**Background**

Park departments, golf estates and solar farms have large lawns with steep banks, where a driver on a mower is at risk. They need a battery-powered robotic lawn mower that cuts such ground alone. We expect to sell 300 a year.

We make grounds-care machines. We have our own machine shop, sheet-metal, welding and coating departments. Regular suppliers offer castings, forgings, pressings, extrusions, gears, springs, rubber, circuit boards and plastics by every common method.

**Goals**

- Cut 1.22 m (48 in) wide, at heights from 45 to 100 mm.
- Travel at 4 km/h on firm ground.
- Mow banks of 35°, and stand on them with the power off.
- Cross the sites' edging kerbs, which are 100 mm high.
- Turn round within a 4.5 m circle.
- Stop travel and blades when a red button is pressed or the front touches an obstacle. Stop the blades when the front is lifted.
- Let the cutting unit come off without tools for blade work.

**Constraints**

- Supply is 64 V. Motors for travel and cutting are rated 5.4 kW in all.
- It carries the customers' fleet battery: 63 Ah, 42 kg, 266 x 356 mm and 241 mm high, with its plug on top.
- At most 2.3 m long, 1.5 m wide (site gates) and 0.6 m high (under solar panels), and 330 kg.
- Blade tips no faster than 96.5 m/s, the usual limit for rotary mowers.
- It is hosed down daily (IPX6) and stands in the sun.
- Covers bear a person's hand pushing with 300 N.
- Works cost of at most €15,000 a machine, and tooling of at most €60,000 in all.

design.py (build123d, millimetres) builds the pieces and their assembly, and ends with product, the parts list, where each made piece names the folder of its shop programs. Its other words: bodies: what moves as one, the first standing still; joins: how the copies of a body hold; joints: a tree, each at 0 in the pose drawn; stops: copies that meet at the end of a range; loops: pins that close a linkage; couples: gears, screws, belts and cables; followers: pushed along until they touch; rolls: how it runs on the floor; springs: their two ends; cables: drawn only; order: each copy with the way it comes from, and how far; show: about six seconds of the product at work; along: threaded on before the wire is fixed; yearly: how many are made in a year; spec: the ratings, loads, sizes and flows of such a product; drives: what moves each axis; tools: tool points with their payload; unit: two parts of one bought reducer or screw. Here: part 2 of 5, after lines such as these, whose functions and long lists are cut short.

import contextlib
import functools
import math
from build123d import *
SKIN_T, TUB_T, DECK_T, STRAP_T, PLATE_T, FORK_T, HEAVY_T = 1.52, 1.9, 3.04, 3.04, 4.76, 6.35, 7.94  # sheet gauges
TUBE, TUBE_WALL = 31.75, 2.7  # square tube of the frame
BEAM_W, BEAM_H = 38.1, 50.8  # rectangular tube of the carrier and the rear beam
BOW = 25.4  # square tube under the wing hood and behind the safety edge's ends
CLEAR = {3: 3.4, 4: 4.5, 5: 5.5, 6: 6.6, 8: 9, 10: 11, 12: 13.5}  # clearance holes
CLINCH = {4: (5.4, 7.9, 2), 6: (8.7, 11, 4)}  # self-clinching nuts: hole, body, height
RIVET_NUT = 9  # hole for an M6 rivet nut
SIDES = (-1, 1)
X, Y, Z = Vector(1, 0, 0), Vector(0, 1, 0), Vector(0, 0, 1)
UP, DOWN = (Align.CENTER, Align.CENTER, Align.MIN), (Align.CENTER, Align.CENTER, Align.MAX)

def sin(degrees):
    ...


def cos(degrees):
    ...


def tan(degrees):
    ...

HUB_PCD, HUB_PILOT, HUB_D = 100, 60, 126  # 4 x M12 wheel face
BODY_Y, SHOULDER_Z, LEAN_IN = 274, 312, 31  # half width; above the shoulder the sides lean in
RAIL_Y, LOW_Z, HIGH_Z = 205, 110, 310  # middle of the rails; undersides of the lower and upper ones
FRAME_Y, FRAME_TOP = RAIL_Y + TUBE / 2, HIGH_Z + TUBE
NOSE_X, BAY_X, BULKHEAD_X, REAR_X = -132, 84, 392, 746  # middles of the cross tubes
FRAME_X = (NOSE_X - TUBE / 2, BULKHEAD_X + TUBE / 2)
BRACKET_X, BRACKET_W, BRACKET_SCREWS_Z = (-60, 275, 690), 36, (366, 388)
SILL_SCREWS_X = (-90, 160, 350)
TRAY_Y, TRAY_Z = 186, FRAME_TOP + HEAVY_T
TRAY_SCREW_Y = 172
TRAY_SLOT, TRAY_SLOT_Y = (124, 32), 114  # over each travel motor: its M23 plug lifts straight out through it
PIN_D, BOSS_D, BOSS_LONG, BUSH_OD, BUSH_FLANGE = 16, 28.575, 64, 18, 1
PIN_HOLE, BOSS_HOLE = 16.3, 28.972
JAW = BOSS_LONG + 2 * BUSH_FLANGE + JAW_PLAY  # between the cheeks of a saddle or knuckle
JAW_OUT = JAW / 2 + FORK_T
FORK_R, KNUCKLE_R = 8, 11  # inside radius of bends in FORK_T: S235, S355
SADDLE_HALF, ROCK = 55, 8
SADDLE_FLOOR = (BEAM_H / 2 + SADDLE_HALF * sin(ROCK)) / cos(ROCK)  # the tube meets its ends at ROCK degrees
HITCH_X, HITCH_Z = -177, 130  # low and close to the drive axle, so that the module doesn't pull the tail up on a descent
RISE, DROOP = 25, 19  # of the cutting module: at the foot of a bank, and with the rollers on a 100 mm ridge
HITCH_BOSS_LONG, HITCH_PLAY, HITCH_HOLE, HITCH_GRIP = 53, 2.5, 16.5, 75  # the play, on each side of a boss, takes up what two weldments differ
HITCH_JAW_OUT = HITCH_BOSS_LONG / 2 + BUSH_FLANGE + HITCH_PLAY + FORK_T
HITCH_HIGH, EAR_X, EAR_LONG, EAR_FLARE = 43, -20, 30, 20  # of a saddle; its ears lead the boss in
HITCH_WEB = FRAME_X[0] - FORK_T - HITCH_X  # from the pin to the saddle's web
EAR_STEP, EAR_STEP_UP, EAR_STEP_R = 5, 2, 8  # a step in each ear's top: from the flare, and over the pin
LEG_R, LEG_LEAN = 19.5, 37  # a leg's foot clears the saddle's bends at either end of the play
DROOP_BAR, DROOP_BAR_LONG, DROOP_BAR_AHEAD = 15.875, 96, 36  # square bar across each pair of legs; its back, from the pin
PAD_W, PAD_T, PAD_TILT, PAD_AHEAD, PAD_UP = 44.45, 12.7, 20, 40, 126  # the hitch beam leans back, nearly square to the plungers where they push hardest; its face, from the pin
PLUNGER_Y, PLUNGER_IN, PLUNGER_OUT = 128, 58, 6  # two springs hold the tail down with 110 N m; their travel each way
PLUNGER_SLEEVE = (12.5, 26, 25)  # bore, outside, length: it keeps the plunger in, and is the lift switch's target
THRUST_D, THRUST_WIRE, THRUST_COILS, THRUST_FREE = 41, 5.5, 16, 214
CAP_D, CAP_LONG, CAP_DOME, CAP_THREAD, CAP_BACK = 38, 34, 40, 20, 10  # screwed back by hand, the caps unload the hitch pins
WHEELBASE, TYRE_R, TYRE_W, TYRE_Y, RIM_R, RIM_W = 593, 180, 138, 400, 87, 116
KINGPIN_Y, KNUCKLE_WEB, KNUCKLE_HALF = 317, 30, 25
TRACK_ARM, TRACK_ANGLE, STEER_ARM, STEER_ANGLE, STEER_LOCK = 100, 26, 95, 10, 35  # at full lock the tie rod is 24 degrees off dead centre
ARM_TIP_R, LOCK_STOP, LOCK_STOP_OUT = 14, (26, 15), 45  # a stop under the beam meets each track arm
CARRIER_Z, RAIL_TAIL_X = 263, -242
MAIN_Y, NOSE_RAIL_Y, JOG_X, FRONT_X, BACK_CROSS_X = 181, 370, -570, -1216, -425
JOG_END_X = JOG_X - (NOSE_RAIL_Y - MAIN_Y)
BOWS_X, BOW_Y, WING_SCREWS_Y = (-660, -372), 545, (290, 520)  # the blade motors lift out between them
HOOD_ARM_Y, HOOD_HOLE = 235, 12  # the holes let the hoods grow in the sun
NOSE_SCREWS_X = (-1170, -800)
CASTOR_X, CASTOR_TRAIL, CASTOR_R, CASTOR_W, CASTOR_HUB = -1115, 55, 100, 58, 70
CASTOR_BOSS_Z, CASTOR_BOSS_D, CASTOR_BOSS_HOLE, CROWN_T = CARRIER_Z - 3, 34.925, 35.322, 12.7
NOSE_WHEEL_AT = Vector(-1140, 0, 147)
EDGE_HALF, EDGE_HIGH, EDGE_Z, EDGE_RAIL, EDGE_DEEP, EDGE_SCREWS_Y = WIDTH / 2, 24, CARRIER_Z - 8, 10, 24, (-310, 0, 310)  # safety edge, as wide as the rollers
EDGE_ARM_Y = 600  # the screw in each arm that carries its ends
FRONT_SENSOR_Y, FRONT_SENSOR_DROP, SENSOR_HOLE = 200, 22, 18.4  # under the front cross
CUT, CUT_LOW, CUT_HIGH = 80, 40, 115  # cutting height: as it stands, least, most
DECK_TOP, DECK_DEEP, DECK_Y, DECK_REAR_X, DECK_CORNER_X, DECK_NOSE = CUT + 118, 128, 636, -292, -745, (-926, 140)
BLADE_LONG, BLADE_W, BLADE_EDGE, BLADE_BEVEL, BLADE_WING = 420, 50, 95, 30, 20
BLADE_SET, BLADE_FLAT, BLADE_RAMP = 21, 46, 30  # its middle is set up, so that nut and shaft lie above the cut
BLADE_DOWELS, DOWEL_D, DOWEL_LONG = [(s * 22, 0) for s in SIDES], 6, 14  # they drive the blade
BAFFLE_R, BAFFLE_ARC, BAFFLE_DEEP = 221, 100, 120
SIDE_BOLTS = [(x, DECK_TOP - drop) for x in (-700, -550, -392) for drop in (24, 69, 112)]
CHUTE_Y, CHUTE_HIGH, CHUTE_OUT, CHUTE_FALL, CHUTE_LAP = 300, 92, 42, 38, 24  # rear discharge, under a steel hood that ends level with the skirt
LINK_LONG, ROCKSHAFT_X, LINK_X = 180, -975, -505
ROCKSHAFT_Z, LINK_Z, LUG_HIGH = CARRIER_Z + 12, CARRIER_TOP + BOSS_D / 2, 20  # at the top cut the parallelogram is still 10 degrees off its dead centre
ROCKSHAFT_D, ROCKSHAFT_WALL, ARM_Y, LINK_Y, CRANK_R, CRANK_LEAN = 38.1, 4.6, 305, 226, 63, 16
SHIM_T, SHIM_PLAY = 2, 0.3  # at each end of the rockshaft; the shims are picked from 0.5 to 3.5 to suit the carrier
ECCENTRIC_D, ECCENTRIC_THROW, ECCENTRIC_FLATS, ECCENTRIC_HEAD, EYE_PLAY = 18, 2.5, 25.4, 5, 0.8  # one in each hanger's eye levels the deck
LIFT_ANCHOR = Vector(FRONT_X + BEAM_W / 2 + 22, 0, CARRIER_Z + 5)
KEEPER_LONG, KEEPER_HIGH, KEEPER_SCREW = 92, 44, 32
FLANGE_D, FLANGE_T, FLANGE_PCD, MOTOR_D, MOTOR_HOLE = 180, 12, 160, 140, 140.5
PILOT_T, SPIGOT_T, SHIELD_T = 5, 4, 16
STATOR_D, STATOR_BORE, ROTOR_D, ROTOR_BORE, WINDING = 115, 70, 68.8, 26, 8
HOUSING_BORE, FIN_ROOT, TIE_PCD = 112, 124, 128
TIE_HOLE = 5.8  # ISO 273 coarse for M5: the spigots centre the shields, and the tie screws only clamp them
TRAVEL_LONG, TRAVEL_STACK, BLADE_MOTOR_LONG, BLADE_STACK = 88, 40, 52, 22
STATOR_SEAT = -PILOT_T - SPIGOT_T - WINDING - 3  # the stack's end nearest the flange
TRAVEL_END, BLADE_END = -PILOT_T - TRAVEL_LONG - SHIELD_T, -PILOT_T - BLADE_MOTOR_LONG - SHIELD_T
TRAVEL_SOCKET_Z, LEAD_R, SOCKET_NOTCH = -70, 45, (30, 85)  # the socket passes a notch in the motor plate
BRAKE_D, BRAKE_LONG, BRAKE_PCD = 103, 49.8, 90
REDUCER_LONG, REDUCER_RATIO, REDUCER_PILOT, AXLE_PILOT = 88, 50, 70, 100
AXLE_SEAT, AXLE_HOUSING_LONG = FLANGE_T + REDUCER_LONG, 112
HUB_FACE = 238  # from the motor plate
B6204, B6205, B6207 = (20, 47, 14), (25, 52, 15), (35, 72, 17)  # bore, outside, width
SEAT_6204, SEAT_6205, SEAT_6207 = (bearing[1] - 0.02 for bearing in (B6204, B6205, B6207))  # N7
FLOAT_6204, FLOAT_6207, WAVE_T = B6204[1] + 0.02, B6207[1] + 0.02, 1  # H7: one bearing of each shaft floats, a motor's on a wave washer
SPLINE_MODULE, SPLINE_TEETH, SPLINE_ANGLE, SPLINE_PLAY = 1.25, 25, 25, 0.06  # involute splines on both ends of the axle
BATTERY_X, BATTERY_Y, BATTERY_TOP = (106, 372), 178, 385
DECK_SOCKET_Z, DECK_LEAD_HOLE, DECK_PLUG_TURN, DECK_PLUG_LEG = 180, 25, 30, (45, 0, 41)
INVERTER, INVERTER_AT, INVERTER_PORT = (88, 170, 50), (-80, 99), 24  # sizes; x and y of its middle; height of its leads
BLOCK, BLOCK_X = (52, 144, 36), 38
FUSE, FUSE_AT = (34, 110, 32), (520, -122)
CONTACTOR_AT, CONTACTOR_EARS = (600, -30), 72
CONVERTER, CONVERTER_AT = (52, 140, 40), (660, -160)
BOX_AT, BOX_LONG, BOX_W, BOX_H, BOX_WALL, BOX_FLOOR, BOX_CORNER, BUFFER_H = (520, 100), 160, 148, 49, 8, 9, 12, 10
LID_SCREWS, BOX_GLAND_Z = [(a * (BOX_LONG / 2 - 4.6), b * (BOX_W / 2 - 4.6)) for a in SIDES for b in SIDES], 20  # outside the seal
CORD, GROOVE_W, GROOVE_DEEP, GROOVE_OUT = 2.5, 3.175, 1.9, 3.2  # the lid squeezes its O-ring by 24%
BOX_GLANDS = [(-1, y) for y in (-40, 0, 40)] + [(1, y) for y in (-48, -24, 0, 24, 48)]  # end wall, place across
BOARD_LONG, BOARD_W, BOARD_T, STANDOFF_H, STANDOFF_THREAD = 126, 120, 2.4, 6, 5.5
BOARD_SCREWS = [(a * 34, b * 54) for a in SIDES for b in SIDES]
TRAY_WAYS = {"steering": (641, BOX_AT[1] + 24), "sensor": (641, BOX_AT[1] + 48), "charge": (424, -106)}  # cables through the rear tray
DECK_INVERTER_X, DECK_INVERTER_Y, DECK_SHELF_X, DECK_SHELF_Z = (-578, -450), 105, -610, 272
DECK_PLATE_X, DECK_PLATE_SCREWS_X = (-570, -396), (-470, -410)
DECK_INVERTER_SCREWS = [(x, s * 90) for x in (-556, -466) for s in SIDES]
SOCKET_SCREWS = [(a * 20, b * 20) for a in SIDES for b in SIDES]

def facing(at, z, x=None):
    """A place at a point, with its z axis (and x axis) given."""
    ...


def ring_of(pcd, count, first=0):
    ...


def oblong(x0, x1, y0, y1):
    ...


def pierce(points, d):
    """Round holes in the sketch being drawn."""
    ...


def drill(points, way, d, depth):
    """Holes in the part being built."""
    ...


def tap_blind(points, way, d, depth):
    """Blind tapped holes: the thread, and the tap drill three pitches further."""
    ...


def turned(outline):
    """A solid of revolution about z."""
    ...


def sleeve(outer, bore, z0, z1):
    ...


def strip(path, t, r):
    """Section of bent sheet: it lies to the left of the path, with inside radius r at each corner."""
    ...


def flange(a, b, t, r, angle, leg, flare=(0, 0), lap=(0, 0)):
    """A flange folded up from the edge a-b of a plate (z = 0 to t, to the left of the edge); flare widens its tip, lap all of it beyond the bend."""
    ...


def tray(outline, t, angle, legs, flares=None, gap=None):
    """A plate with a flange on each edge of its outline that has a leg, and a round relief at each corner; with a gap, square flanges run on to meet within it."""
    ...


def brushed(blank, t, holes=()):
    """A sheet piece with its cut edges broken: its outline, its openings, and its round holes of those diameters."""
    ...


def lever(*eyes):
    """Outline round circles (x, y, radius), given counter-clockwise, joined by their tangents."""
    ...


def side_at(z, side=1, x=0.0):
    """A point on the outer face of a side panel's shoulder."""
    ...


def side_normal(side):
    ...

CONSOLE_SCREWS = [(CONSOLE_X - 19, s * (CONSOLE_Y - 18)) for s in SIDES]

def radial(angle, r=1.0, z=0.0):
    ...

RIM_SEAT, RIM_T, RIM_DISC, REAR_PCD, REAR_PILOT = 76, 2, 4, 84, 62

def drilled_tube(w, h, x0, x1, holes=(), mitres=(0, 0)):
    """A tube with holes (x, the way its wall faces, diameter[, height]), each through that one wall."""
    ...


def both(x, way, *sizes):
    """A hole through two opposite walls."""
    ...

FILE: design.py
def tub_blank():
    x0, x1, floor = FRAME_X[0] - TUB_T, FRAME_X[1] + TUB_T, LOW_Z - TUB_T
    with BuildPart() as tub:
        with BuildSketch(Plane.XZ):
            add(strip([(x0, FRAME_TOP - 6), (x0, floor), (x1, floor), (x1, HIGH_Z - 2)], TUB_T, TUB_T))
        extrude(amount=FRAME_Y, both=True)
        drill([(x, s * RAIL_Y, floor) for x in SILL_SCREWS_X for s in SIDES], Z, RIVET_NUT + 2, TUB_T)
        drill([(x, 0, floor) for x in (-80, 240)], Z, 10, TUB_T)  # drains
        drill([(x0, 0, DECK_SOCKET_Z)], X, 37, TUB_T)  # deck socket
        drill([(x0, y, DECK_SOCKET_Z + z) for y, z in SOCKET_SCREWS], X, CLINCH[4][0], TUB_T)
        with Locations(*[(x0, s * FRAME_Y, HITCH_Z + HITCH_HIGH / 2 + 1) for s in SIDES]):  # the hitch saddles sit on the tubes
            Box(16, 2 * (FRAME_Y - MAIN_Y + HITCH_JAW_OUT), 60, align=DOWN, mode=Mode.SUBTRACT)
    return tub.part


def make_tub():
    return brushed(tub_blank(), TUB_T)


def make_battery_tray():
    x0, x1 = BATTERY_X
    with BuildPart() as box:
        add(tray(oblong(x0, x1, -BATTERY_Y, BATTERY_Y), TUB_T, 90, [30] * 4))
        drill([((x0 + x1) / 2, y, 0) for y in (-100, 0, 100)], Z, 70, TUB_T)
    return box.part


def make_battery_strap():
    """Lies on the pack; the wings of its screws turn above both."""
    return plate(rounded_oblong(BAY_X - 13, BULKHEAD_X + 13, -20, 20, 8), PLATE_T, [([(BAY_X, 0), (BULKHEAD_X, 0)], CLEAR[6])])


def make_panel_bracket():
    """Stands on the right upper rail; a shoulder of the side panels lies on it."""
    under = lambda z: (side_at(z).Y - SKIN_T / cos(LEAN_IN), z)
    with BuildPart() as bracket:
        with BuildSketch(Plane.YZ):
            add(strip([(RAIL_Y - 10, FRAME_TOP), under(FRAME_TOP), under(BRACKET_SCREWS_Z[1] + 10)], STRAP_T, STRAP_T))
        extrude(amount=BRACKET_W / 2, both=True)
        drill([side_at(z) for z in BRACKET_SCREWS_Z], -side_normal(1), CLINCH[6][0], 6)
    return bracket.part


def make_axle_saddle():
    """A channel along x with the pivot on y; the tube that rocks in it stops on the ends of its floor."""
    with BuildPart() as channel:
        with BuildSketch(Plane.YZ):
            add(strip([(-JAW_OUT, 26), (-JAW_OUT, -SADDLE_FLOOR - FORK_T), (JAW_OUT, -SADDLE_FLOOR - FORK_T), (JAW_OUT, 26)], FORK_T, FORK_R))
        extrude(amount=SADDLE_HALF, both=True)
        with BuildSketch(Plane.XZ):
            Polygon((-SADDLE_HALF, -50), (SADDLE_HALF, -50), (SADDLE_HALF, 2), (22, 24), (-22, 24), (-SADDLE_HALF, 2), align=None)
            pierce([(0, 0)], PIN_HOLE)
        extrude(amount=JAW, both=True, mode=Mode.INTERSECT)
    return channel.part


def make_hitch_saddle():
    """Open to the front, with the pin on y; at DROOP the stop bar lies on the steps of its ears."""
    half = [(EAR_X - EAR_LONG * cos(EAR_FLARE), HITCH_JAW_OUT + EAR_LONG * sin(EAR_FLARE)), (EAR_X, HITCH_JAW_OUT), (HITCH_WEB + FORK_T, HITCH_JAW_OUT)]
    with BuildPart() as jaw:
        with BuildSketch():
            add(strip([(x, -y) for x, y in half] + half[::-1], FORK_T, FORK_R))
        extrude(amount=HITCH_HIGH / 2, both=True)
        for s in SIDES:
            ear = Vector(-cos(EAR_FLARE), s * sin(EAR_FLARE))
            with BuildSketch(Plane(origin=(EAR_X, s * HITCH_JAW_OUT, 0), x_dir=ear, z_dir=ear.cross(Z))):
                with Locations((EAR_STEP, EAR_STEP_UP)):
                    RectangleRounded(2 * EAR_LONG, HITCH_HIGH, EAR_STEP_R, align=Align.MIN)
            extrude(amount=2 * FORK_T, both=True, mode=Mode.SUBTRACT)
        drill([Y * -HITCH_JAW_OUT], Y, HITCH_HOLE, 2 * HITCH_JAW_OUT)
    return jaw.part


def boss_outline(bore, outer, long):
    return [(d, s * long / 2, 0.5) for d, s in ((bore, -1), (outer, -1), (outer, 1), (bore, 1))]


CASTOR_BUSH = (25, 28, 16.5, 35, 1.5)  # bore, outside, length, flange, its thickness
CASTOR_BOSS_HALF = BOSS_LONG / 2 + BUSH_FLANGE - CASTOR_BUSH[4]
BOSS, HITCH_BOSS = (boss_outline(BUSH_OD, BOSS_D, long) for long in (BOSS_LONG, HITCH_BOSS_LONG))
CASTOR_BOSS = boss_outline(CASTOR_BUSH[1], CASTOR_BOSS_D, 2 * CASTOR_BOSS_HALF)


def make_pivot_boss():
    return turned(BOSS)


def make_hitch_boss():
    return turned(HITCH_BOSS)


def make_castor_boss():
    return turned(CASTOR_BOSS)


def ears(size):
    """The screws of a boxed unit."""
    return [(a * (size[0] / 2 - 9) * (size[0] > 60), b * (size[1] / 2 - 6)) for a in SIDES[:1 + (size[0] > 60)] for b in SIDES]


def on_tray(at, turn=0):
    return Pos(*at, TRAY_Z) * Rot(0, 0, turn)


UNITS = {"Travel inverter": (INVERTER, [on_tray((INVERTER_AT[0], s * INVERTER_AT[1])) for s in SIDES]),
         "Distribution block": (BLOCK, [on_tray((BLOCK_X, 0))]),
         "Fuse holder": (FUSE, [on_tray(FUSE_AT, 90)]),
         "Contactor": ((0, CONTACTOR_EARS + 12), [on_tray(CONTACTOR_AT, 90)]),
         "Converter": (CONVERTER, [on_tray(CONVERTER_AT, 90)])}
UNIT_SCREWS = {name: [(place * Pos(x, y)).position for place in places for x, y in ears(size)] for name, (size, places) in UNITS.items()}
TRAY_TAPS = [(p.X, p.Y) for points in UNIT_SCREWS.values() for p in points]
FRONT_TRAY_SCREWS, REAR_TRAY_SCREWS = ([(x, s * TRAY_SCREW_Y) for x in xs for s in SIDES] for xs in ((NOSE_X, BAY_X), (BULKHEAD_X, REAR_X)))


def make_front_tray():
    """Carries and cools the travel inverters."""
    with BuildPart() as plate:
        with BuildSketch() as outline:
            Polygon(*oblong(FRAME_X[0], BAY_X + TUBE / 2, -TRAY_Y - 2, TRAY_Y + 2), align=None)
            fillet(outline.vertices(), 6)
            pierce([*FRONT_TRAY_SCREWS, (BAY_X, 0)], CLEAR[6])
            pierce([p for p in TRAY_TAPS if p[0] < BAY_X], 5)
            pierce([(BLOCK_X, 0)], 24)
            with Locations(*[(0, s * TRAY_SLOT_Y) for s in SIDES]):  # for the motor, brake and encoder cables, and the brake's handle
                SlotOverall(*TRAY_SLOT, rotation=90, mode=Mode.SUBTRACT)
        extrude(amount=HEAVY_T)
    return plate.part


def make_rear_tray():
    with BuildPart() as plate:
        with BuildSketch() as outline:
            Polygon(*oblong(BULKHEAD_X - TUBE / 2, REAR_X + 14, -TRAY_Y - 2, TRAY_Y + 2), align=None)
            fillet(outline.vertices(), 6)
            pierce([*REAR_TRAY_SCREWS, (BULKHEAD_X, 0)], CLEAR[6])
            pierce([p for p in TRAY_TAPS if p[0] > BAY_X], 5)
            pierce(CONSOLE_SCREWS, 6)
            pierce([(BOX_AT[0] + x, BOX_AT[1] + y) for x, y in LID_SCREWS], 5)
            pierce(TRAY_WAYS.values(), 16)
        extrude(amount=HEAVY_T)
    return plate.part


POCKET = (BOX_LONG - 2 * BOX_WALL, BOX_W - 2 * BOX_WALL, BOX_CORNER)


def round_pocket(out):
    """Length, width and corner radius of a line that far outside the box's pocket."""
    return POCKET[0] + 2 * out, POCKET[1] + 2 * out, POCKET[2] + out


def make_controller_box():
    """Milled from the solid; only the glands pass its walls."""
    with BuildPart() as box:
        Box(BOX_LONG, BOX_W, BOX_H, align=UP)
        with BuildSketch(Plane.XY.offset(BOX_FLOOR)):
            RectangleRounded(*POCKET)
        extrude(amount=BOX_H, mode=Mode.SUBTRACT)
        with BuildSketch(Plane.XY.offset(BOX_H)):
            RectangleRounded(*round_pocket(GROOVE_OUT + GROOVE_W / 2))
            RectangleRounded(*round_pocket(GROOVE_OUT - GROOVE_W / 2), mode=Mode.SUBTRACT)
        extrude(amount=-GROOVE_DEEP, mode=Mode.SUBTRACT)
        drill(LID_SCREWS, Z, CLEAR[5], BOX_H)
        tap_blind([(x, y, BOX_FLOOR) for x, y in BOARD_SCREWS], -Z, 3, STANDOFF_THREAD)
        for end, across in BOX_GLANDS:
            drill([(end * BOX_LONG / 2, across, BOX_GLAND_Z)], -end * X, 12, BOX_WALL + 1)  # M12 x 1.5
    return box.part


def make_controller_lid():
    with BuildPart() as lid:
        with BuildSketch():
            RectangleRounded(BOX_LONG + 8, BOX_W + 8, 5)
            pierce(LID_SCREWS, CLEAR[5])
        extrude(amount=FORK_T)
    return lid.part


def make_controller_board():
    with BuildPart() as board:
        with BuildSketch():
            Rectangle(BOARD_LONG, BOARD_W)
            pierce(BOARD_SCREWS, 3.2)
        extrude(amount=BOARD_T)
    return board.part


# ================================================================ motors and drive units
TIES = ring_of(TIE_PCD, 4, 45)
GLAND_PAD = 66


def fin_outline():
    """The motor housings' extruded section: fins between four screw lobes, and one flat pad for a socket."""
    root, tip, points = FIN_ROOT / 2, MOTOR_D / 2 - 0.2, []
    for lobe in range(45, 360, 90):
        points += [radial(lobe + a, r) for a, r in ((-7, root), (-5, tip), (0, tip), (5, tip), (7, root))]
        for a in range(lobe + 15, lobe + 80, 10):
            if a == 90:
                points += [radial(76, root), Vector(14, GLAND_PAD), Vector(-14, GLAND_PAD), radial(104, root)]
            elif abs(a - 90) > 10:
                points += [radial(a + b, r) for b, r in ((-1.7, root), (-1, tip), (1, tip), (1.7, root))]
    return [(round(p.X, 2), round(p.Y, 2)) for p in points]


def housing_bore(long, stack):
    """The bore, from the flange's end: the stator is bonded against its shoulder."""
    top, seat, end = -PILOT_T, STATOR_SEAT - stack, -PILOT_T - long
    return [(STATOR_D + 1.05, top), (STATOR_D + 0.05, top - 0.5), (STATOR_D + 0.05, seat), (HOUSING_BORE, seat), (HOUSING_BORE, end)]


def motor_housing(long, stack):
    with BuildPart() as housing:
        with BuildSketch(Plane.XY.offset(-PILOT_T)):
            Polygon(*fin_outline(), align=None)
            pierce(TIES, TIE_HOLE)
        extrude(amount=-long)
        add(turned([(0, -PILOT_T), *housing_bore(long, stack), (0, -PILOT_T - long)]), mode=Mode.SUBTRACT)
    return housing.part


def make_travel_housing():
    with BuildPart() as housing:
        add(motor_housing(TRAVEL_LONG, TRAVEL_STACK))
        drill([(0, GLAND_PAD, TRAVEL_SOCKET_Z)], -Y, 16, 14)  # M16 x 1.5
    return housing.part


def make_blade_housing():
    return motor_housing(BLADE_MOTOR_LONG, BLADE_STACK)


BEARING_Z = -PILOT_T - 2 * SPIGOT_T  # inner face of the bearing at the flange
BEARING_TOP = BEARING_Z + B6204[2]
SEAL_D, SEAL_W, WAVE_SEAT = 40, 7, BEARING_TOP + WAVE_T
SHIELD_BACK = [(SEAL_D, WAVE_SEAT, 0.3), (FLOAT_6204, WAVE_SEAT), (FLOAT_6204, BEARING_Z, 0.5), (60, BEARING_Z, 0.5), (60, -PILOT_T - SPIGOT_T),
               (STATOR_D, -PILOT_T - SPIGOT_T, 0.5), (STATOR_D, -PILOT_T), (MOTOR_D, -PILOT_T, 0.5), (MOTOR_D, 0), (FLANGE_D, 0, 0.5), (FLANGE_D, FLANGE_T, 1)]
FLANGE_SEAL_Z = WAVE_SEAT + SEAL_W + 1.3
FLANGE_SHIELD = [*SHIELD_BACK, (REDUCER_PILOT - 0.04, FLANGE_T), (REDUCER_PILOT - 0.04, FLANGE_T + SPIGOT_T, 0.5), (27, FLANGE_T + SPIGOT_T),
                 (27, FLANGE_SEAL_Z), (SEAL_D, FLANGE_SEAL_Z)]
TOP_SHIELD = [*SHIELD_BACK, (0, FLANGE_T), (0, WAVE_SEAT + 2), (SEAL_D, WAVE_SEAT + 2)]
# The end shield, at the blade or the brake, locates the shaft: its bearing is tight, between a shoulder and a circlip.
END_BEARING_Z, END_SEAL_Z, END_BOSS = 10, 0.5, 28.5  # from the end shield's outer face
MOTOR_GROOVE = (49.5, END_BEARING_Z + B6204[2], 1.85)  # DIN 472: diameter, z, width
END_SHIELD = [(SEAL_D, 0, 0.5), (MOTOR_D - 0.4, 0, 1), (MOTOR_D - 0.4, SHIELD_T, 0.5), (HOUSING_BORE - 0.05, SHIELD_T), (HOUSING_BORE - 0.05, SHIELD_T + SPIGOT_T, 0.5),
              (60, SHIELD_T + SPIGOT_T), (60, END_BOSS, 0.5), (SEAT_6204, END_BOSS, 0.5), (SEAT_6204, END_BEARING_Z),
              (36, END_BEARING_Z), (36, END_SEAL_Z + SEAL_W), (SEAL_D, END_SEAL_Z + SEAL_W)]
BRAKE_SCREWS, BRAKE_THREAD = ring_of(BRAKE_PCD, 3, 30), 12


def flanged_shield(outline):
    with BuildPart() as shield:
        add(turned(outline))
        drill([(x, y, FLANGE_T) for x, y in ring_of(FLANGE_PCD, 6)], -Z, CLEAR[8], FLANGE_T)
        drill([(x, y, FLANGE_T) for x, y in TIES], -Z, 5, FLANGE_T + PILOT_T)
    return shield.part


def make_flange_shield():
    return flanged_shield(FLANGE_SHIELD)


def make_top_shield():
    with BuildPart() as shield:
        add(flanged_shield(TOP_SHIELD))
        drill([(-LEAD_R, 0, FLANGE_T)], -Z, 16, FLANGE_T + PILOT_T + SPIGOT_T)  # M16 x 1.5
    return shield.part


def make_end_shield():
    with BuildPart() as shield:
        add(turned(END_SHIELD))
        drill([Z * MOTOR_GROOVE[1]], Z, MOTOR_GROOVE[0], MOTOR_GROOVE[2])
        drill(TIES, Z, TIE_HOLE, SHIELD_T)
        tap_blind(BRAKE_SCREWS, Z, 5, BRAKE_THREAD)
    return shield.part


JOURNAL, KEYED, ROTOR_SEAT = B6204[0] + 0.01, 18.98, ROTOR_BORE - 0.04
ADAPTER_Z = (BLADE_END + END_BEARING_Z, BLADE_END - 1.5, CUT + BLADE_SET + PLATE_T - DECK_TOP)  # its nose on the bearing, its disc, the blade's seat


def shaft_middle(end):
    """Between the two bearings: the rotor's seat and its collar."""
    rear = end + END_BEARING_Z + B6204[2]
    return [(JOURNAL, rear), (ROTOR_SEAT, rear, 0.3), (ROTOR_SEAT, STATOR_SEAT), (31, STATOR_SEAT), (31, BEARING_Z - 2), (26, BEARING_Z - 2), (26, BEARING_Z), (JOURNAL, BEARING_Z)]


ENCODER_Z = TRAVEL_END - BRAKE_LONG
TRAVEL_SHAFT = [(0, ENCODER_Z - 15), (7.96, ENCODER_Z - 15, 0.5), (7.96, TRAVEL_END - 44), (KEYED, TRAVEL_END - 44, 1), (KEYED, TRAVEL_END - 3), (JOURNAL, TRAVEL_END - 1),
                *shaft_middle(TRAVEL_END), (JOURNAL, 15), (KEYED, 17), (KEYED, 48, 1), (0, 48)]
BLADE_THREAD, BLADE_SEAT = (ADAPTER_Z[2] - 25, ADAPTER_Z[2] + 0.7), 17
BLADE_SHAFT = [(0, BLADE_THREAD[0]), (12, BLADE_THREAD[0], 1.2), (12, BLADE_THREAD[1]), (BLADE_SEAT - 0.02, BLADE_THREAD[1], 0.3), (BLADE_SEAT - 0.02, ADAPTER_Z[0] + 0.5),
               (JOURNAL, ADAPTER_Z[0] + 0.5, 0.5), *shaft_middle(BLADE_END), (JOURNAL, BEARING_TOP, 0.5), (0, BEARING_TOP)]
AXLE_A, AXLE_B = AXLE_SEAT - 2, AXLE_SEAT + 82  # the two bearings begin here
HUB_NOSE = AXLE_B + B6207[2]
AXLE_START, AXLE_THREAD, AXLE_JOURNAL, AXLE_COLLAR = 57, (HUB_FACE + 4, HUB_FACE + 35), B6207[0] + 0.01, 43
SPLINE_PITCH = SPLINE_MODULE * SPLINE_TEETH
SPLINE_TIP, SPLINE_ROOT, SPLINE_BORE = SPLINE_PITCH + 2 * SPLINE_MODULE, SPLINE_PITCH - 2.5 * SPLINE_MODULE, 29
NECK_D, NECK_LONG, NECK_R = 28, 15, 2  # the hob runs out in them
NECKS = (AXLE_A - 1 - NECK_LONG, HUB_NOSE + 4)  # they begin here
SPLINES = [(AXLE_START, NECKS[0]), (NECKS[1] + NECK_LONG, AXLE_THREAD[0])]
AXLE = [(0, AXLE_START), (SPLINE_TIP, AXLE_START, 1), (SPLINE_TIP, AXLE_A - 1), (AXLE_JOURNAL, AXLE_A), (AXLE_JOURNAL, AXLE_A + B6207[2]), (AXLE_COLLAR, AXLE_A + B6207[2], 0.5),
        (AXLE_COLLAR, AXLE_B, 0.5), (AXLE_JOURNAL, AXLE_B), (AXLE_JOURNAL, NECKS[1] - 1), (SPLINE_TIP, NECKS[1]), (SPLINE_TIP, AXLE_THREAD[0], 1),
        (20, AXLE_THREAD[0]), (20, AXLE_THREAD[1], 1.7), (0, AXLE_THREAD[1])]
# Keys to DIN 6885: width, height, length, depth in the shaft, shaft diameter, middle z
SUN_KEY, BRAKE_KEY = (6, 6, 25, 3.5, 19, 33), (6, 6, 20, 3.5, 19, TRAVEL_END - 17)
BLADE_KEY = (5, 5, 16, 3, BLADE_SEAT, BLADE_END - 9)


def key_at(key):
    """The floor of a keyway, on the shaft's +y side."""
    return facing((0, key[4] / 2 - key[3], key[5]), Y, Z)


def keyed_shaft(outline, *keys):
    with BuildPart() as shaft:
        add(turned(outline))
        for key in keys:
            with BuildSketch(Plane(key_at(key))):
                SlotOverall(key[2], key[0])
            extrude(amount=key[1], mode=Mode.SUBTRACT)
    return shaft.part


def keyway_top(key):
    return key[4] / 2 - key[3] + key[1] + 0.3


def keyway(key, z0, z1):
    """Cuts the keyway in the hub being built."""
    with Locations((0, 0, z0)):
        Box(key[0], keyway_top(key), z1 - z0, align=(Align.CENTER, Align.MIN, Align.MIN), mode=Mode.SUBTRACT)


def make_travel_shaft():
    return keyed_shaft(TRAVEL_SHAFT, SUN_KEY, BRAKE_KEY)


def make_blade_shaft():
    return keyed_shaft(BLADE_SHAFT, BLADE_KEY)


def spline_teeth(root, tip, thicker=0.0):
    """Each tooth's two flanks, as three points of an involute each, counter-clockwise."""
    involute, base = lambda a: math.tan(a) - a, SPLINE_PITCH * cos(SPLINE_ANGLE)
    half = lambda d: math.degrees((math.pi * SPLINE_MODULE / 2 + thicker) / SPLINE_PITCH + involute(math.radians(SPLINE_ANGLE)) - involute(math.acos(min(base / d, 1))))
    up = (root, (root + tip) / 2, tip)
    return [[radial(360 * k / SPLINE_TEETH + s * half(d), d / 2) for d in up[::-s]] for k in range(SPLINE_TEETH) for s in SIDES]


def spline_section(flanks):
    lands = [Edge.make_line(a[-1], b[0]) for a, b in zip(flanks, flanks[1:] + flanks[:1])]
    return Face(Wire([edge for flank, land in zip(flanks, lands) for edge in (Edge.make_three_point_arc(*flank), land)]))


HUB_SPLINE = spline_teeth(SPLINE_BORE - 0.3, SPLINE_TIP + 0.4, SPLINE_PLAY)


def spline_bore(z0, z1):
    """Cuts the spline in the hub being built."""
    add(Solid.extrude(spline_section(HUB_SPLINE), Z * (z1 - z0)).moved(Pos(0, 0, z0)), mode=Mode.SUBTRACT)


def make_axle():
    """From bar that is bought quenched and tempered."""
    with BuildPart() as axle:
        add(turned(AXLE))
        with BuildSketch(Plane.XZ):
            with Locations(*[(NECK_D / 2, z) for z in NECKS]):
                RectangleRounded(10, NECK_LONG, NECK_R, align=Align.MIN)
        revolve(axis=Axis.Z, mode=Mode.SUBTRACT)
        for z0, z1 in SPLINES:
            with BuildSketch(Plane.XY.offset(z0 - NECK_R)):
                Circle(AXLE_JOURNAL / 2)
                add(spline_section(spline_teeth(SPLINE_ROOT, SPLINE_TIP + 0.4)), mode=Mode.SUBTRACT)
            extrude(amount=z1 - z0 + 2 * NECK_R, mode=Mode.SUBTRACT)
    return axle.part


AXLE_END, AXLE_SEAL = AXLE_SEAT + AXLE_HOUSING_LONG, (50, 80, 8)
CIRCLIP_GROOVE = (75, HUB_NOSE, 2.65)  # DIN 472: diameter, z, width
AXLE_SEAL_SEAT = AXLE_END - AXLE_SEAL[2] - 0.5
# Each ring has a seat of its own: the outer bearing is pressed in from outside and locates the axle, the inner one slides in from inside.
AXLE_HOUSING = [(FLOAT_6207, AXLE_SEAT - SPIGOT_T, 1), (AXLE_PILOT - 0.04, AXLE_SEAT - SPIGOT_T, 0.5), (AXLE_PILOT - 0.04, AXLE_SEAT), (FLANGE_D, AXLE_SEAT, 0.5), (FLANGE_D, AXLE_SEAT + FLANGE_T, 1),
                (112, AXLE_SEAT + FLANGE_T), (94, AXLE_SEAT + FLANGE_T + 12), (92, AXLE_END, 1), (AXLE_SEAL[1], AXLE_END, 0.5), (AXLE_SEAL[1], AXLE_SEAL_SEAT), (SEAT_6207, AXLE_SEAL_SEAT, 0.5),
                (SEAT_6207, AXLE_B), (64, AXLE_B), (64, AXLE_A + B6207[2] + 1), (FLOAT_6207, AXLE_A + B6207[2] + 1)]


def make_axle_housing():
    with BuildPart() as housing:
        add(turned(AXLE_HOUSING))
        drill([(0, 0, CIRCLIP_GROOVE[1])], Z, CIRCLIP_GROOVE[0], CIRCLIP_GROOVE[2])
        drill([(x, y, AXLE_SEAT) for x, y in ring_of(FLANGE_PCD, 6)], Z, CLEAR[8], FLANGE_T)
    return housing.part


DRIVE_HUB = [(AXLE_JOURNAL + 0.04, HUB_NOSE, 0.5), (45, HUB_NOSE), (45, HUB_NOSE + 1), (AXLE_SEAL[0], HUB_NOSE + 4), (AXLE_SEAL[0], AXLE_END + 2), (60, AXLE_END + 2, 1), (60, HUB_FACE - 18),
             (68, HUB_FACE - 14), (HUB_D, HUB_FACE - 14, 1), (HUB_D, HUB_FACE, 1), (HUB_PILOT, HUB_FACE), (HUB_PILOT, HUB_FACE + 5, 1), (SPLINE_BORE, HUB_FACE + 5),
             (SPLINE_BORE, SPLINES[1][0]), (AXLE_JOURNAL + 0.04, SPLINES[1][0] - 3)]


def make_drive_hub():
    with BuildPart() as hub:
        add(turned(DRIVE_HUB))
        spline_bore(HUB_NOSE, HUB_FACE + 5)
        drill([(x, y, HUB_FACE) for x, y in ring_of(HUB_PCD, 4, 45)], -Z, 12, 14)
    return hub.part


ADAPTER_NOSE = 28
ADAPTER = [(BLADE_SEAT, ADAPTER_Z[2], 0.3), (62, ADAPTER_Z[2], 0.5), (76, ADAPTER_Z[2] + 10), (76, ADAPTER_Z[1], 0.5), (ADAPTER_NOSE, ADAPTER_Z[1]), (ADAPTER_NOSE, ADAPTER_Z[0], 0.5),
           (BLADE_SEAT, ADAPTER_Z[0], 0.3)]
DOWEL_DEEP = DOWEL_LONG - PLATE_T + 1.5


def make_blade_adapter():
    """The blade's nut clamps its nose against the bearing's inner ring; its disc runs close under the motor, so that grass can't wind round the shaft."""
    with BuildPart() as adapter:
        add(turned(ADAPTER))
        keyway(BLADE_KEY, ADAPTER_Z[2], ADAPTER_Z[0])
        drill([(x, y, ADAPTER_Z[2]) for x, y in BLADE_DOWELS], Z, DOWEL_D, DOWEL_DEEP)
    return adapter.part


# ================================================================ rear axle
BEAM_HALF = KINGPIN_Y + 20
TRACK_TIP, STEER_TIP = (-TRACK_ARM * cos(TRACK_ANGLE), TRACK_ARM * sin(TRACK_ANGLE)), (-STEER_ARM * cos(STEER_ANGLE), STEER_ARM * sin(STEER_ANGLE))
BOLT_HOLE, EYE_HOLE, EYE_PIN, EYE_BUSH_LONG = 10.2, 12, 10, 6  # for a clamped M10; an actuator's eye, reamed for its bush


def outer_angle(inner):
    """The outer wheel's angle that the tie rod gives."""
    tip = Vector(TRACK_ARM * cos(TRACK_ANGLE + inner), 2 * KINGPIN_Y - TRACK_ARM * sin(TRACK_ANGLE + inner))
    rod = 2 * (KINGPIN_Y - TRACK_TIP[1])
    return TRACK_ANGLE - math.degrees(math.atan2(tip.Y, tip.X) - math.acos((TRACK_ARM ** 2 + tip.length ** 2 - rod ** 2) / (2 * TRACK_ARM * tip.length)))


def make_rear_beam():
    return drilled_tube(BEAM_W, BEAM_H, -BEAM_HALF, BEAM_HALF, [*both(0, Y, BOSS_HOLE), *both(-KINGPIN_Y, Z, BOSS_HOLE), *both(KINGPIN_Y, Z, BOSS_HOLE)])


def knuckle(steering_arm):
    """A left knuckle about its kingpin; the lower cheek is the track arm."""
    web = KNUCKLE_WEB + FORK_T
    with BuildPart() as body:
        with BuildSketch(Plane.YZ):
            add(strip([(90, JAW_OUT), (-web, JAW_OUT), (-web, -JAW_OUT), (90, -JAW_OUT)], FORK_T, KNUCKLE_R))
        extrude(amount=120, both=True)
        with BuildPart(mode=Mode.PRIVATE) as plan:
            for tip, hole, way in ((TRACK_TIP, BOLT_HOLE, -1), (steering_arm and STEER_TIP, EYE_HOLE, 1)):
                with BuildSketch():
                    Rectangle(2 * KNUCKLE_HALF, web + 1, align=(Align.CENTER, Align.MAX))
                    if tip:
                        add(lever((0, 0, KNUCKLE_HALF), (*tip, ARM_TIP_R)))
                        pierce([tip], hole)
                    else:
                        Circle(KNUCKLE_HALF)
                    pierce([(0, 0)], PIN_D)  # both cheeks are reamed in line
                extrude(amount=way * (JAW_OUT + 1))
        add(plan.part, mode=Mode.INTERSECT)
        drill([(0, -web, 0)], Y, 20.3, FORK_T)
    return body.part


def make_left_knuckle():
    return knuckle(True)


def make_right_knuckle():
    with BuildPart() as body:
        add(mirror(knuckle(False), about=Plane.XZ, mode=Mode.PRIVATE))
    return body.part


def make_steering_stop():
    return plate(Rectangle(*LOCK_STOP, align=(Align.CENTER, Align.MAX)), HEAVY_T)


STUB_Z = KINGPIN_Y + KNUCKLE_WEB + FORK_T - TYRE_Y  # the knuckle's outer face, from the tyre's middle
REAR_A, SPACER_LONG = STUB_Z + 14, 33
REAR_B = REAR_A + B6205[2] + SPACER_LONG
REAR_END = REAR_B + B6205[2]
STUB_THREAD = (REAR_END - 1.5, REAR_END + 29)  # it runs out under the washer
STUB = [(0, STUB_Z - FORK_T + 1), (20, STUB_Z - FORK_T + 1, 0.5), (20, STUB_Z), (31.75, STUB_Z), (31.75, REAR_A, 0.5), (24.99, REAR_A), (24.99, STUB_THREAD[0], 0.5),
        (20, STUB_THREAD[0]), (20, STUB_THREAD[1], 1.7), (0, STUB_THREAD[1])]
REAR_HUB = [(SEAT_6205, REAR_A - 1, 0.5), (REAR_PILOT, REAR_A - 1, 0.5), (REAR_PILOT, RIM_DISC - 12), (100, RIM_DISC - 12, 0.5), (100, RIM_DISC, 0.5), (REAR_PILOT, RIM_DISC),
            (REAR_PILOT, REAR_END + 1, 1), (SEAT_6205, REAR_END + 1, 0.5), (SEAT_6205, REAR_B), (45, REAR_B), (45, REAR_B - SPACER_LONG), (SEAT_6205, REAR_B - SPACER_LONG)]
HUB_GROOVE = (REAR_PILOT - 1.2, REAR_END - 7, 3)  # for the hub cap's bead: diameter, z, width
HUB_SPACER = [(25.4, 0), (31.75, 0, 0.3), (31.75, SPACER_LONG, 0.3), (25.4, SPACER_LONG)]


def make_stub_axle():
    return turned(STUB)


def make_rear_hub():
    with BuildPart() as hub:
        add(turned(REAR_HUB))
        add(sleeve(REAR_PILOT + 2, HUB_GROOVE[0], HUB_GROOVE[1], HUB_GROOVE[1] + HUB_GROOVE[2]), mode=Mode.SUBTRACT)
        drill([(x, y, RIM_DISC) for x, y in ring_of(REAR_PCD, 4, 45)], -Z, 8, 12)
    return hub.part


def make_hub_spacer():
    return turned(HUB_SPACER)


TIE_ROD_D, ROD_END_OUT, ROD_END_LONG, TIE_THREAD = 15.875, 32, 48, 22
TIE_HALF = KINGPIN_Y - TRACK_TIP[1] - ROD_END_OUT


def make_tie_rod():
    with BuildPart() as rod:
        Cylinder(TIE_ROD_D / 2, 2 * TIE_HALF)
        for s in SIDES:
            tap_blind([Z * (s * TIE_HALF)], -s * Z, 10, TIE_THREAD)
    return rod.part


ANCHOR_Y = (-25, 85)

def make_steering_anchor():
    """Welded to the beam's front; the origin lies on the beam's axis."""
    x = -BEAM_W / 2 - FORK_T
    with BuildPart() as anchor:
        with BuildSketch(Plane.XZ):
            add(strip([(x + FORK_T, -14), (x + FORK_T, JAW_OUT), (STEER_TIP[0] - 20, JAW_OUT)], FORK_T, FORK_R))
        extrude(amount=ANCHOR_Y[1], both=True)
        with BuildSketch(Plane.XY.offset(-20)):
            add(lever((-45, ANCHOR_Y[0] + 5, 5), (-45, ANCHOR_Y[1] - 5, 5), (STEER_TIP[0], 0, 14)))
            Polygon(*oblong(-45, 0, *ANCHOR_Y), align=None)
            pierce([(STEER_TIP[0], 0)], EYE_HOLE)
        extrude(amount=80, mode=Mode.INTERSECT)
    return anchor.part


# ================================================================ carrier and lift
MAIN_RAIL_X, NOSE_RAIL_X = (JOG_X, RAIL_TAIL_X), (FRONT_X + BEAM_W / 2, JOG_END_X)
JOG_LONG, MITRE = (NOSE_RAIL_Y - MAIN_Y) / cos(45), 22.5
FRONT_HALF, BACK_HALF = NOSE_RAIL_Y + BEAM_W / 2, MAIN_Y - BEAM_W / 2
ROCKSHAFT_BOSS_Y = NOSE_RAIL_Y - BEAM_W / 2 - SHIM_T - SHIM_PLAY - BUSH_FLANGE - BOSS_LONG / 2
ROCKSHAFT_HALF = ROCKSHAFT_BOSS_Y + BOSS_LONG / 2 - 5
LINK_BUSH, PIN_UP = ECCENTRIC_D + 2, ROCKSHAFT_Z - CARRIER_Z
BUSHED_HALF, RAIL_UP = BOSS_LONG / 2 + BUSH_FLANGE, CARRIER_Z - HITCH_Z


def make_main_rail():
    return drilled_tube(BEAM_W, BEAM_H, *MAIN_RAIL_X, [h for x in DECK_PLATE_SCREWS_X for h in both(x, Z, RIVET_NUT)], (-MITRE, 0))


def make_hitch_leg():
    """One on each side of a main rail; the origin lies on the pin. Its back stops on the hitch beam; a notch in its front seats the droop stop."""
    lean, top, knee = RISE - PAD_TILT, RAIL_UP + 17, RAIL_UP - 21
    back = lambda up: (-(PAD_AHEAD + up * sin(lean)) / cos(lean), up)
    with BuildPart() as leg:
        with BuildSketch() as outline:
            Polygon(radial(LEG_LEAN, LEG_R), back(knee - 16), back(top), (-130, top), (-130, knee), (-106, knee), radial(LEG_LEAN, -LEG_R), align=None)
            fillet(outline.vertices().filter_by_position(Axis.Y, LEG_R, top), 5)
            Circle(LEG_R)
            with Locations(Rot(0, 0, -DROOP) * Pos(-DROOP_BAR_AHEAD, EAR_STEP_UP + DROOP_BAR)):
                Rectangle(2 * DROOP_BAR, 2 * DROOP_BAR, align=Align.MAX, mode=Mode.SUBTRACT)
            pierce([(0, 0)], BOSS_HOLE)
        extrude(amount=FORK_T)
    return leg.part


def make_droop_stop():
    """Square bar: its ends land flat on a saddle's ears and carry the hanging module."""
    with BuildPart() as bar:
        Box(DROOP_BAR_LONG, DROOP_BAR, DROOP_BAR)
    return bar.part


# Along a plunger, from the back cross's middle toward the tail
CAP_TIP = HITCH_X + (RAIL_UP * sin(PAD_TILT) - PAD_AHEAD - CAP_DOME) / cos(PAD_TILT) + CAP_DOME - BACK_CROSS_X
COLLAR_Z = CAP_TIP - CAP_LONG - 6 - CAP_BACK
THRUST_LONG = COLLAR_Z - 5 - BEAM_W / 2
PLUNGER_NOSE, PLUNGER_TAIL = -BUSHED_HALF - PLUNGER_OUT, CAP_TIP - CAP_LONG + 12
PLUNGER_NUT = PLUNGER_NOSE - PLUNGER_SLEEVE[2]
PLUNGER = [(0, PLUNGER_NUT - 17.5), (12, PLUNGER_NUT - 17.5, 1.2), (12, PLUNGER_NOSE), (PIN_D - 0.05, PLUNGER_NOSE, 0.3), (PIN_D - 0.05, BUSHED_HALF + PLUNGER_IN),
           (27, BUSHED_HALF + PLUNGER_IN, 1.5), (27, COLLAR_Z - 5), (THRUST_D, COLLAR_Z - 5, 0.5), (THRUST_D, COLLAR_Z, 0.5), (12, COLLAR_Z), (12, PLUNGER_TAIL, 1.2), (0, PLUNGER_TAIL)]
CAP_RIM = math.sqrt(CAP_DOME ** 2 - (CAP_D / 2) ** 2) - CAP_DOME


def make_plunger():
    return turned(PLUNGER)


def make_thrust_spring():  # between the back cross and the plunger's collar
    return sleeve(THRUST_D, THRUST_D - 2 * THRUST_WIRE, 0, THRUST_LONG)


def make_thrust_cap():  # knurled; z = 0 at the tip of its dome
    with BuildPart() as cap:
        with BuildSketch(Plane.XZ):
            with BuildLine():
                Polyline((0, 0), (0, -CAP_LONG), (CAP_D / 2 - 1, -CAP_LONG), (CAP_D / 2, 1 - CAP_LONG), (CAP_D / 2, CAP_RIM))
                RadiusArc((CAP_D / 2, CAP_RIM), (0, 0), -CAP_DOME)
            make_face()
        revolve(axis=Axis.Z)
        tap_blind([Z * -CAP_LONG], Z, 12, CAP_THREAD)
    return cap.part


def make_jog():
    return drilled_tube(BEAM_W, BEAM_H, 0, JOG_LONG, (), (MITRE, MITRE))


def nose_rail(side):
    holes = [*both(ROCKSHAFT_X, Y, 16.5, PIN_UP), *[(ROCKSHAFT_X + s * KEEPER_SCREW, side * Y, RIVET_NUT) for s in SIDES], *[(x, Z, RIVET_NUT) for x in NOSE_SCREWS_X]]
    with BuildPart() as rail:
        add(drilled_tube(BEAM_W, BEAM_H, *NOSE_RAIL_X, holes, (0, side * MITRE)))
        drill([(CASTOR_X, 0, BEAM_H / 2)], -Z, CASTOR_BOSS_HOLE, BEAM_H)
    return rail.part


def make_left_nose_rail():
    return nose_rail(-1)


def make_right_nose_rail():
    return nose_rail(1)


def make_front_cross():
    return drilled_tube(BEAM_W, BEAM_H, -FRONT_HALF, FRONT_HALF, [(y, Y, RIVET_NUT, EDGE_Z - CARRIER_Z) for y in EDGE_SCREWS_Y])


def make_cross_end():
    """Shuts the front cross and carries an edge arm."""
    return plate(rounded_oblong(-BEAM_W / 2, BEAM_W / 2, -BEAM_H / 2, BEAM_H / 2, 3), CROWN_T)


def make_edge_arm():  # passes under the nose hood's rim
    return drilled_tube(BOW, BOW, FRONT_HALF + CROWN_T, EDGE_HALF - STRAP_T, [(EDGE_ARM_Y, Z, RIVET_NUT)])


def make_arm_end():
    return plate(rounded_oblong(-BOW / 2, BOW / 2, -BOW / 2, BOW / 2, 3), STRAP_T)


def make_back_cross():
    return drilled_tube(BEAM_W, BEAM_H, -BACK_HALF, BACK_HALF, [*both(0, Y, DECK_LEAD_HOLE), *both(-PLUNGER_Y, Y, BOSS_HOLE), *both(PLUNGER_Y, Y, BOSS_HOLE)])


def make_hood_bow():
    return drilled_tube(BOW, BOW, -BOW_Y, BOW_Y, [(s * y, Z, RIVET_NUT) for y in WING_SCREWS_Y for s in SIDES])


def make_hood_arm():
    return drilled_tube(BOW, BOW, HOOD_ARM_Y, BOW_Y, [(y, Z, RIVET_NUT) for y in WING_SCREWS_Y])


def plate(outline, t, holes=()):
    """A flat piece with holes (points, diameter)."""
    with BuildPart() as body:
        with BuildSketch():
            add(outline)
            for points, d in holes:
                pierce(points, d)
        extrude(amount=t)
    return body.part


def rounded_oblong(x0, x1, y0, y1, r):
    with BuildSketch() as outline:
        with Locations(((x0 + x1) / 2, (y0 + y1) / 2)):
            RectangleRounded(x1 - x0, y1 - y0, r)
    return outline.sketch


def lug_outline(heel, toe, high, r):
    """Stands on y = 0 from -heel to toe, with its eye at (0, high)."""
    leans = [math.degrees(math.acos(r / math.hypot(half, high)) - math.atan2(high, half)) for half in (heel, toe)]
    back, front = [(s * r * cos(lean), high + r * sin(lean)) for s, lean in zip(SIDES, leans)]
    with BuildSketch() as outline:
        with BuildLine():
            Polyline(back, (-heel, 0), (toe, 0), front)
            ThreePointArc(front, (0, high + r), back)
        make_face()
    return outline.sketch


def make_keeper():
    outline = rounded_oblong(-KEEPER_LONG / 2, KEEPER_LONG / 2, -KEEPER_HIGH / 2, KEEPER_HIGH / 2, 6)
    return plate(outline, PLATE_T, [([(0, PIN_UP)], 12.3), ([(s * KEEPER_SCREW, 0) for s in SIDES], CLEAR[6])])


KEEPER_PIN = [(0, -BEAM_W - 26), (PIN_D - 0.05, -BEAM_W - 26, 1), (PIN_D - 0.05, 0), (12, 0), (12, PLATE_T - 1, 0.3), (0, PLATE_T - 1)]


def make_keeper_pin():
    return turned(KEEPER_PIN)


def make_rockshaft():
    return sleeve(ROCKSHAFT_D, ROCKSHAFT_D - 2 * ROCKSHAFT_WALL, -ROCKSHAFT_HALF, ROCKSHAFT_HALF)


def make_lift_arm():
    return plate(lever((0, 0, 28), (LINK_LONG, 0, 18)), HEAVY_T, [([(0, 0)], ROCKSHAFT_D + 0.3), ([(LINK_LONG, 0)], LINK_BUSH)])


def make_lift_link():  # cranked to pass under the hood bow
    elbow = (138, 27, 14)
    return plate(lever((0, 0, 14), elbow) + lever(elbow, (LINK_LONG, 0, 17)), HEAVY_T, [([(0, 0)], PIN_HOLE), ([(LINK_LONG, 0)], LINK_BUSH)])


LINK_COLLAR, LINK_NUT_Z = LINK_Y - MAIN_Y - BUSHED_HALF - 0.2, LINK_Y - MAIN_Y + BUSHED_HALF + 0.2
LINK_PIN = [(0, 1 - HEAVY_T), (PIN_D, 1 - HEAVY_T, 0.5), (PIN_D, 0), (25.4, 0), (25.4, LINK_COLLAR, 0.5), (PIN_D - 0.05, LINK_COLLAR), (PIN_D - 0.05, LINK_NUT_Z, 0.3),
            (12, LINK_NUT_Z), (12, LINK_NUT_Z + 20, 1.2), (0, LINK_NUT_Z + 20)]


def make_link_pin():  # welded in its link
    return turned(LINK_PIN)


LUG_GAP = BUSH_FLANGE + EYE_PLAY
ECCENTRIC_LONG = LUG_GAP + HEAVY_T + EYE_PLAY
ECCENTRIC = [(0, 0), (ECCENTRIC_D - 0.04, 0, 0.3), (ECCENTRIC_D - 0.04, ECCENTRIC_LONG), (0, ECCENTRIC_LONG)]


def make_eccentric():  # turned by its flats and then clamped to the lug
    with BuildPart() as eccentric:
        add(turned(ECCENTRIC))
        add(hexagon(ECCENTRIC_FLATS, ECCENTRIC_HEAD).moved(Pos(0, 0, ECCENTRIC_LONG)))
        drill([X * ECCENTRIC_THROW], Z, BOLT_HOLE, ECCENTRIC_LONG + ECCENTRIC_HEAD)
    return eccentric.part


def make_crank():
    return plate(lever((0, 0, 25), (CRANK_R, 0, 13)), FORK_T, [([(0, 0)], ROCKSHAFT_D + 0.3), ([(CRANK_R, 0)], EYE_HOLE)])


def make_spring_crank():  # its nose reaches into the spring's hook
    elbow = (CRANK_R, 40, 12)
    return plate(lever((0, 0, 28), elbow) + lever(elbow, (CRANK_R, 0, 11)), FORK_T, [([(0, 0)], ROCKSHAFT_D + 0.3), ([(CRANK_R, 0)], EYE_HOLE)])


ANCHOR_OUT = LIFT_ANCHOR.X - NOSE_RAIL_X[0]


def make_lift_anchor():
    return plate(lug_outline(14, 14, ANCHOR_OUT, 13), FORK_T, [([(0, ANCHOR_OUT)], EYE_HOLE)])


def deck_lug(heel, toe, high):
    return plate(lug_outline(heel, toe, high, 15), HEAVY_T, [([(0, high)], BOLT_HOLE)])


def make_front_lug():
    return deck_lug(35, 30, LUG_HIGH)


def make_rear_lug():
    return deck_lug(32, 90, LUG_HIGH + LINK_Z - ROCKSHAFT_Z)


CRANK_TIP = Vector(ROCKSHAFT_X - CRANK_R * sin(CRANK_LEAN), 0, ROCKSHAFT_Z + CRANK_R * cos(CRANK_LEAN))
LIFT_WAY, LIFT_LONG = (CRANK_TIP - LIFT_ANCHOR).normalized(), (CRANK_TIP - LIFT_ANCHOR).length
SPRING_D, SPRING_WIRE, SPRING_COILS, SPRING_FREE = 42, 5, 13, 145
HOOK_SEAT = (EYE_HOLE - SPRING_WIRE) / 2 - 0.4  # from an eye's middle to the wire that bears in it
SPRING_LONG = LIFT_LONG - 2 * HOOK_SEAT


def make_assist_spring():  # hooked in the anchor and the crank
    return sleeve(SPRING_D, SPRING_D - 2 * SPRING_WIRE, 0, SPRING_LONG)


FORK_TOP = CASTOR_BOSS_Z - BOSS_LONG / 2 - BUSH_FLANGE - 3
FORK_Y, FORK_W, CROWN_HOLE, SPINDLE_THREAD = CASTOR_HUB / 2 + PLATE_T, 60.325, 25, 20


def make_fork_crown():  # the fork is welded of three plates
    return plate(Rectangle(FORK_W, CASTOR_HUB), CROWN_T, [([(0, 0)], CROWN_HOLE)])


SPINDLE_TOP = 3 + BOSS_LONG + 2 * BUSH_FLANGE + 0.3
CASTOR_SPINDLE = [(0, 2 - CROWN_T), (CROWN_HOLE - 0.15, 2 - CROWN_T, 0.5), (CROWN_HOLE - 0.15, 0), (CASTOR_BOSS_D, 0), (CASTOR_BOSS_D, 3, 0.3), (CASTOR_BUSH[0] - 0.05, 3),
                  (CASTOR_BUSH[0] - 0.05, SPINDLE_TOP, 1), (0, SPINDLE_TOP)]


def make_castor_spindle():
    with BuildPart() as spindle:
        add(turned(CASTOR_SPINDLE))
        tap_blind([Z * SPINDLE_TOP], -Z, 10, SPINDLE_THREAD)
    return spindle.part


def make_fork_cheek():
    """The origin lies on the swivel's axis, level with the crown's top."""
    axle = (CASTOR_TRAIL, CASTOR_R - FORK_TOP)
    with BuildPart() as cheek:
        with BuildSketch():
            add(lever((0, -34, FORK_W / 2), (*axle, 18)))
            Rectangle(FORK_W, 34, align=(Align.CENTER, Align.MAX))
            pierce([axle], 12.3)
        extrude(amount=PLATE_T)
    return cheek.part


def make_nose_cheek():
    """Hugs the front cross's rear corner; the origin lies on the nose wheel's axle."""
    x, up = NOSE_RAIL_X[0] - NOSE_WHEEL_AT.X, CARRIER_Z - BEAM_H / 2 - NOSE_WHEEL_AT.Z
    with BuildPart() as cheek:
        with BuildSketch():
            add(lever((0, 0, 18), (x + 6, up + 14, 6), (x - BEAM_W + 8, up - 4, 4)))
            Polygon(*oblong(x - BEAM_W, x, up, up + BEAM_H), align=None, mode=Mode.SUBTRACT)
            pierce([(0, 0)], 12.3)
        extrude(amount=PLATE_T)
    return cheek.part


def make_sensor_tab():
    return plate(lug_outline(20, 20, FRONT_SENSOR_DROP, 16), STRAP_T, [([(0, FRONT_SENSOR_DROP)], SENSOR_HOLE)])


DECK_PLATE_SCREWS = [(x, s * MAIN_Y) for x in DECK_PLATE_SCREWS_X for s in SIDES]


def make_inverter_plate():
    outline = rounded_oblong(*DECK_PLATE_X, -DECK_INVERTER_Y, DECK_INVERTER_Y, 6) + rounded_oblong(DECK_PLATE_SCREWS_X[0] - 14, DECK_PLATE_X[1], -MAIN_Y - 15, MAIN_Y + 15, 6)
    return plate(outline, PLATE_T, [(DECK_PLATE_SCREWS, CLEAR[6]), (DECK_INVERTER_SCREWS, CLEAR[5])])


# ================================================================ deck fittings
def make_baffle():
    with BuildPart() as baffle:
        with BuildSketch(Plane.XZ):
            with Locations((BAFFLE_R, 0)):
                Rectangle(DECK_T, BAFFLE_DEEP, align=Align.MIN)
        revolve(axis=Axis.Z, revolution_arc=BAFFLE_ARC)
    return brushed(baffle.part, DECK_T)


def side_plate_blank():
    return plate(rounded_oblong(DECK_CORNER_X + 6, DECK_REAR_X - 8, DECK_TOP - DECK_DEEP + 2, DECK_TOP - 6, 8), STRAP_T, [(SIDE_BOLTS, CLEAR[6])])


def make_side_plate():
    return brushed(side_plate_blank(), STRAP_T)


CHUTE_KNEE = CHUTE_HIGH + 6 - CHUTE_OUT * tan(CHUTE_FALL)
CHUTE_LINE = [(0, CHUTE_HIGH + 6 + CHUTE_LAP), (0, CHUTE_HIGH + 6), (CHUTE_OUT, CHUTE_KNEE), (CHUTE_OUT, 0)]  # behind the skirt, and up from its edge


def discharge_guard_blank():
    """Turns the clippings down behind the deck; no straight line leads from a blade past it."""
    with BuildPart() as guard:
        with BuildSketch(Plane.XZ):
            add(strip(CHUTE_LINE, DECK_T, DECK_T))
        extrude(amount=CHUTE_Y, both=True)
    return guard.part


def make_discharge_guard():
    return brushed(discharge_guard_blank(), DECK_T)


def make_guard_cheek():
    top, out = CHUTE_LINE[1][1] + 2 * DECK_T, CHUTE_OUT + 2 * DECK_T
    return plate(Polygon((0, 0), (out, 0), (out, CHUTE_KNEE + DECK_T), (DECK_T, top), (0, top), align=None), DECK_T)


EDGE_Y, EDGE_LAND, WING_Y0, WING_R = BLADE_W / 2 + 8.5, 0.5, 6, 10


def blade_blank():
    """The blade before its edges are ground."""
    tip, root = math.sqrt((BLADE_LONG / 2) ** 2 - EDGE_Y ** 2), BLADE_LONG / 2 - BLADE_EDGE
    neck, foot = root - 22, BLADE_FLAT + BLADE_SET / tan(BLADE_RAMP)
    end = [(neck, -BLADE_W / 2), (root - 12, -BLADE_W / 2), (root, -EDGE_Y), (tip, -EDGE_Y), (tip, WING_Y0), (root, WING_Y0), (root, WING_Y0 - 3), (root - 6, WING_Y0 - 3), (neck, BLADE_W / 2)]
    with BuildPart() as blade:
        with BuildSketch(Plane.XZ):
            add(strip([(-neck, 0), (-foot, 0), (-BLADE_FLAT, BLADE_SET), (BLADE_FLAT, BLADE_SET), (foot, 0), (neck, 0)], PLATE_T, WING_R))
        extrude(amount=BLADE_W / 2, both=True)
        for s in SIDES:
            with BuildSketch():
                Polygon(*[(s * x, s * y) for x, y in end], align=None)
            extrude(amount=PLATE_T)
            add(flange((s * tip, s * WING_Y0), (s * root, s * WING_Y0), PLATE_T, WING_R, 30, BLADE_WING))
        drill([Z * BLADE_SET], Z, 12.2, PLATE_T)
        drill([(x, y, BLADE_SET) for x, y in BLADE_DOWELS], Z, DOWEL_D + 0.4, PLATE_T)
    return blade.part
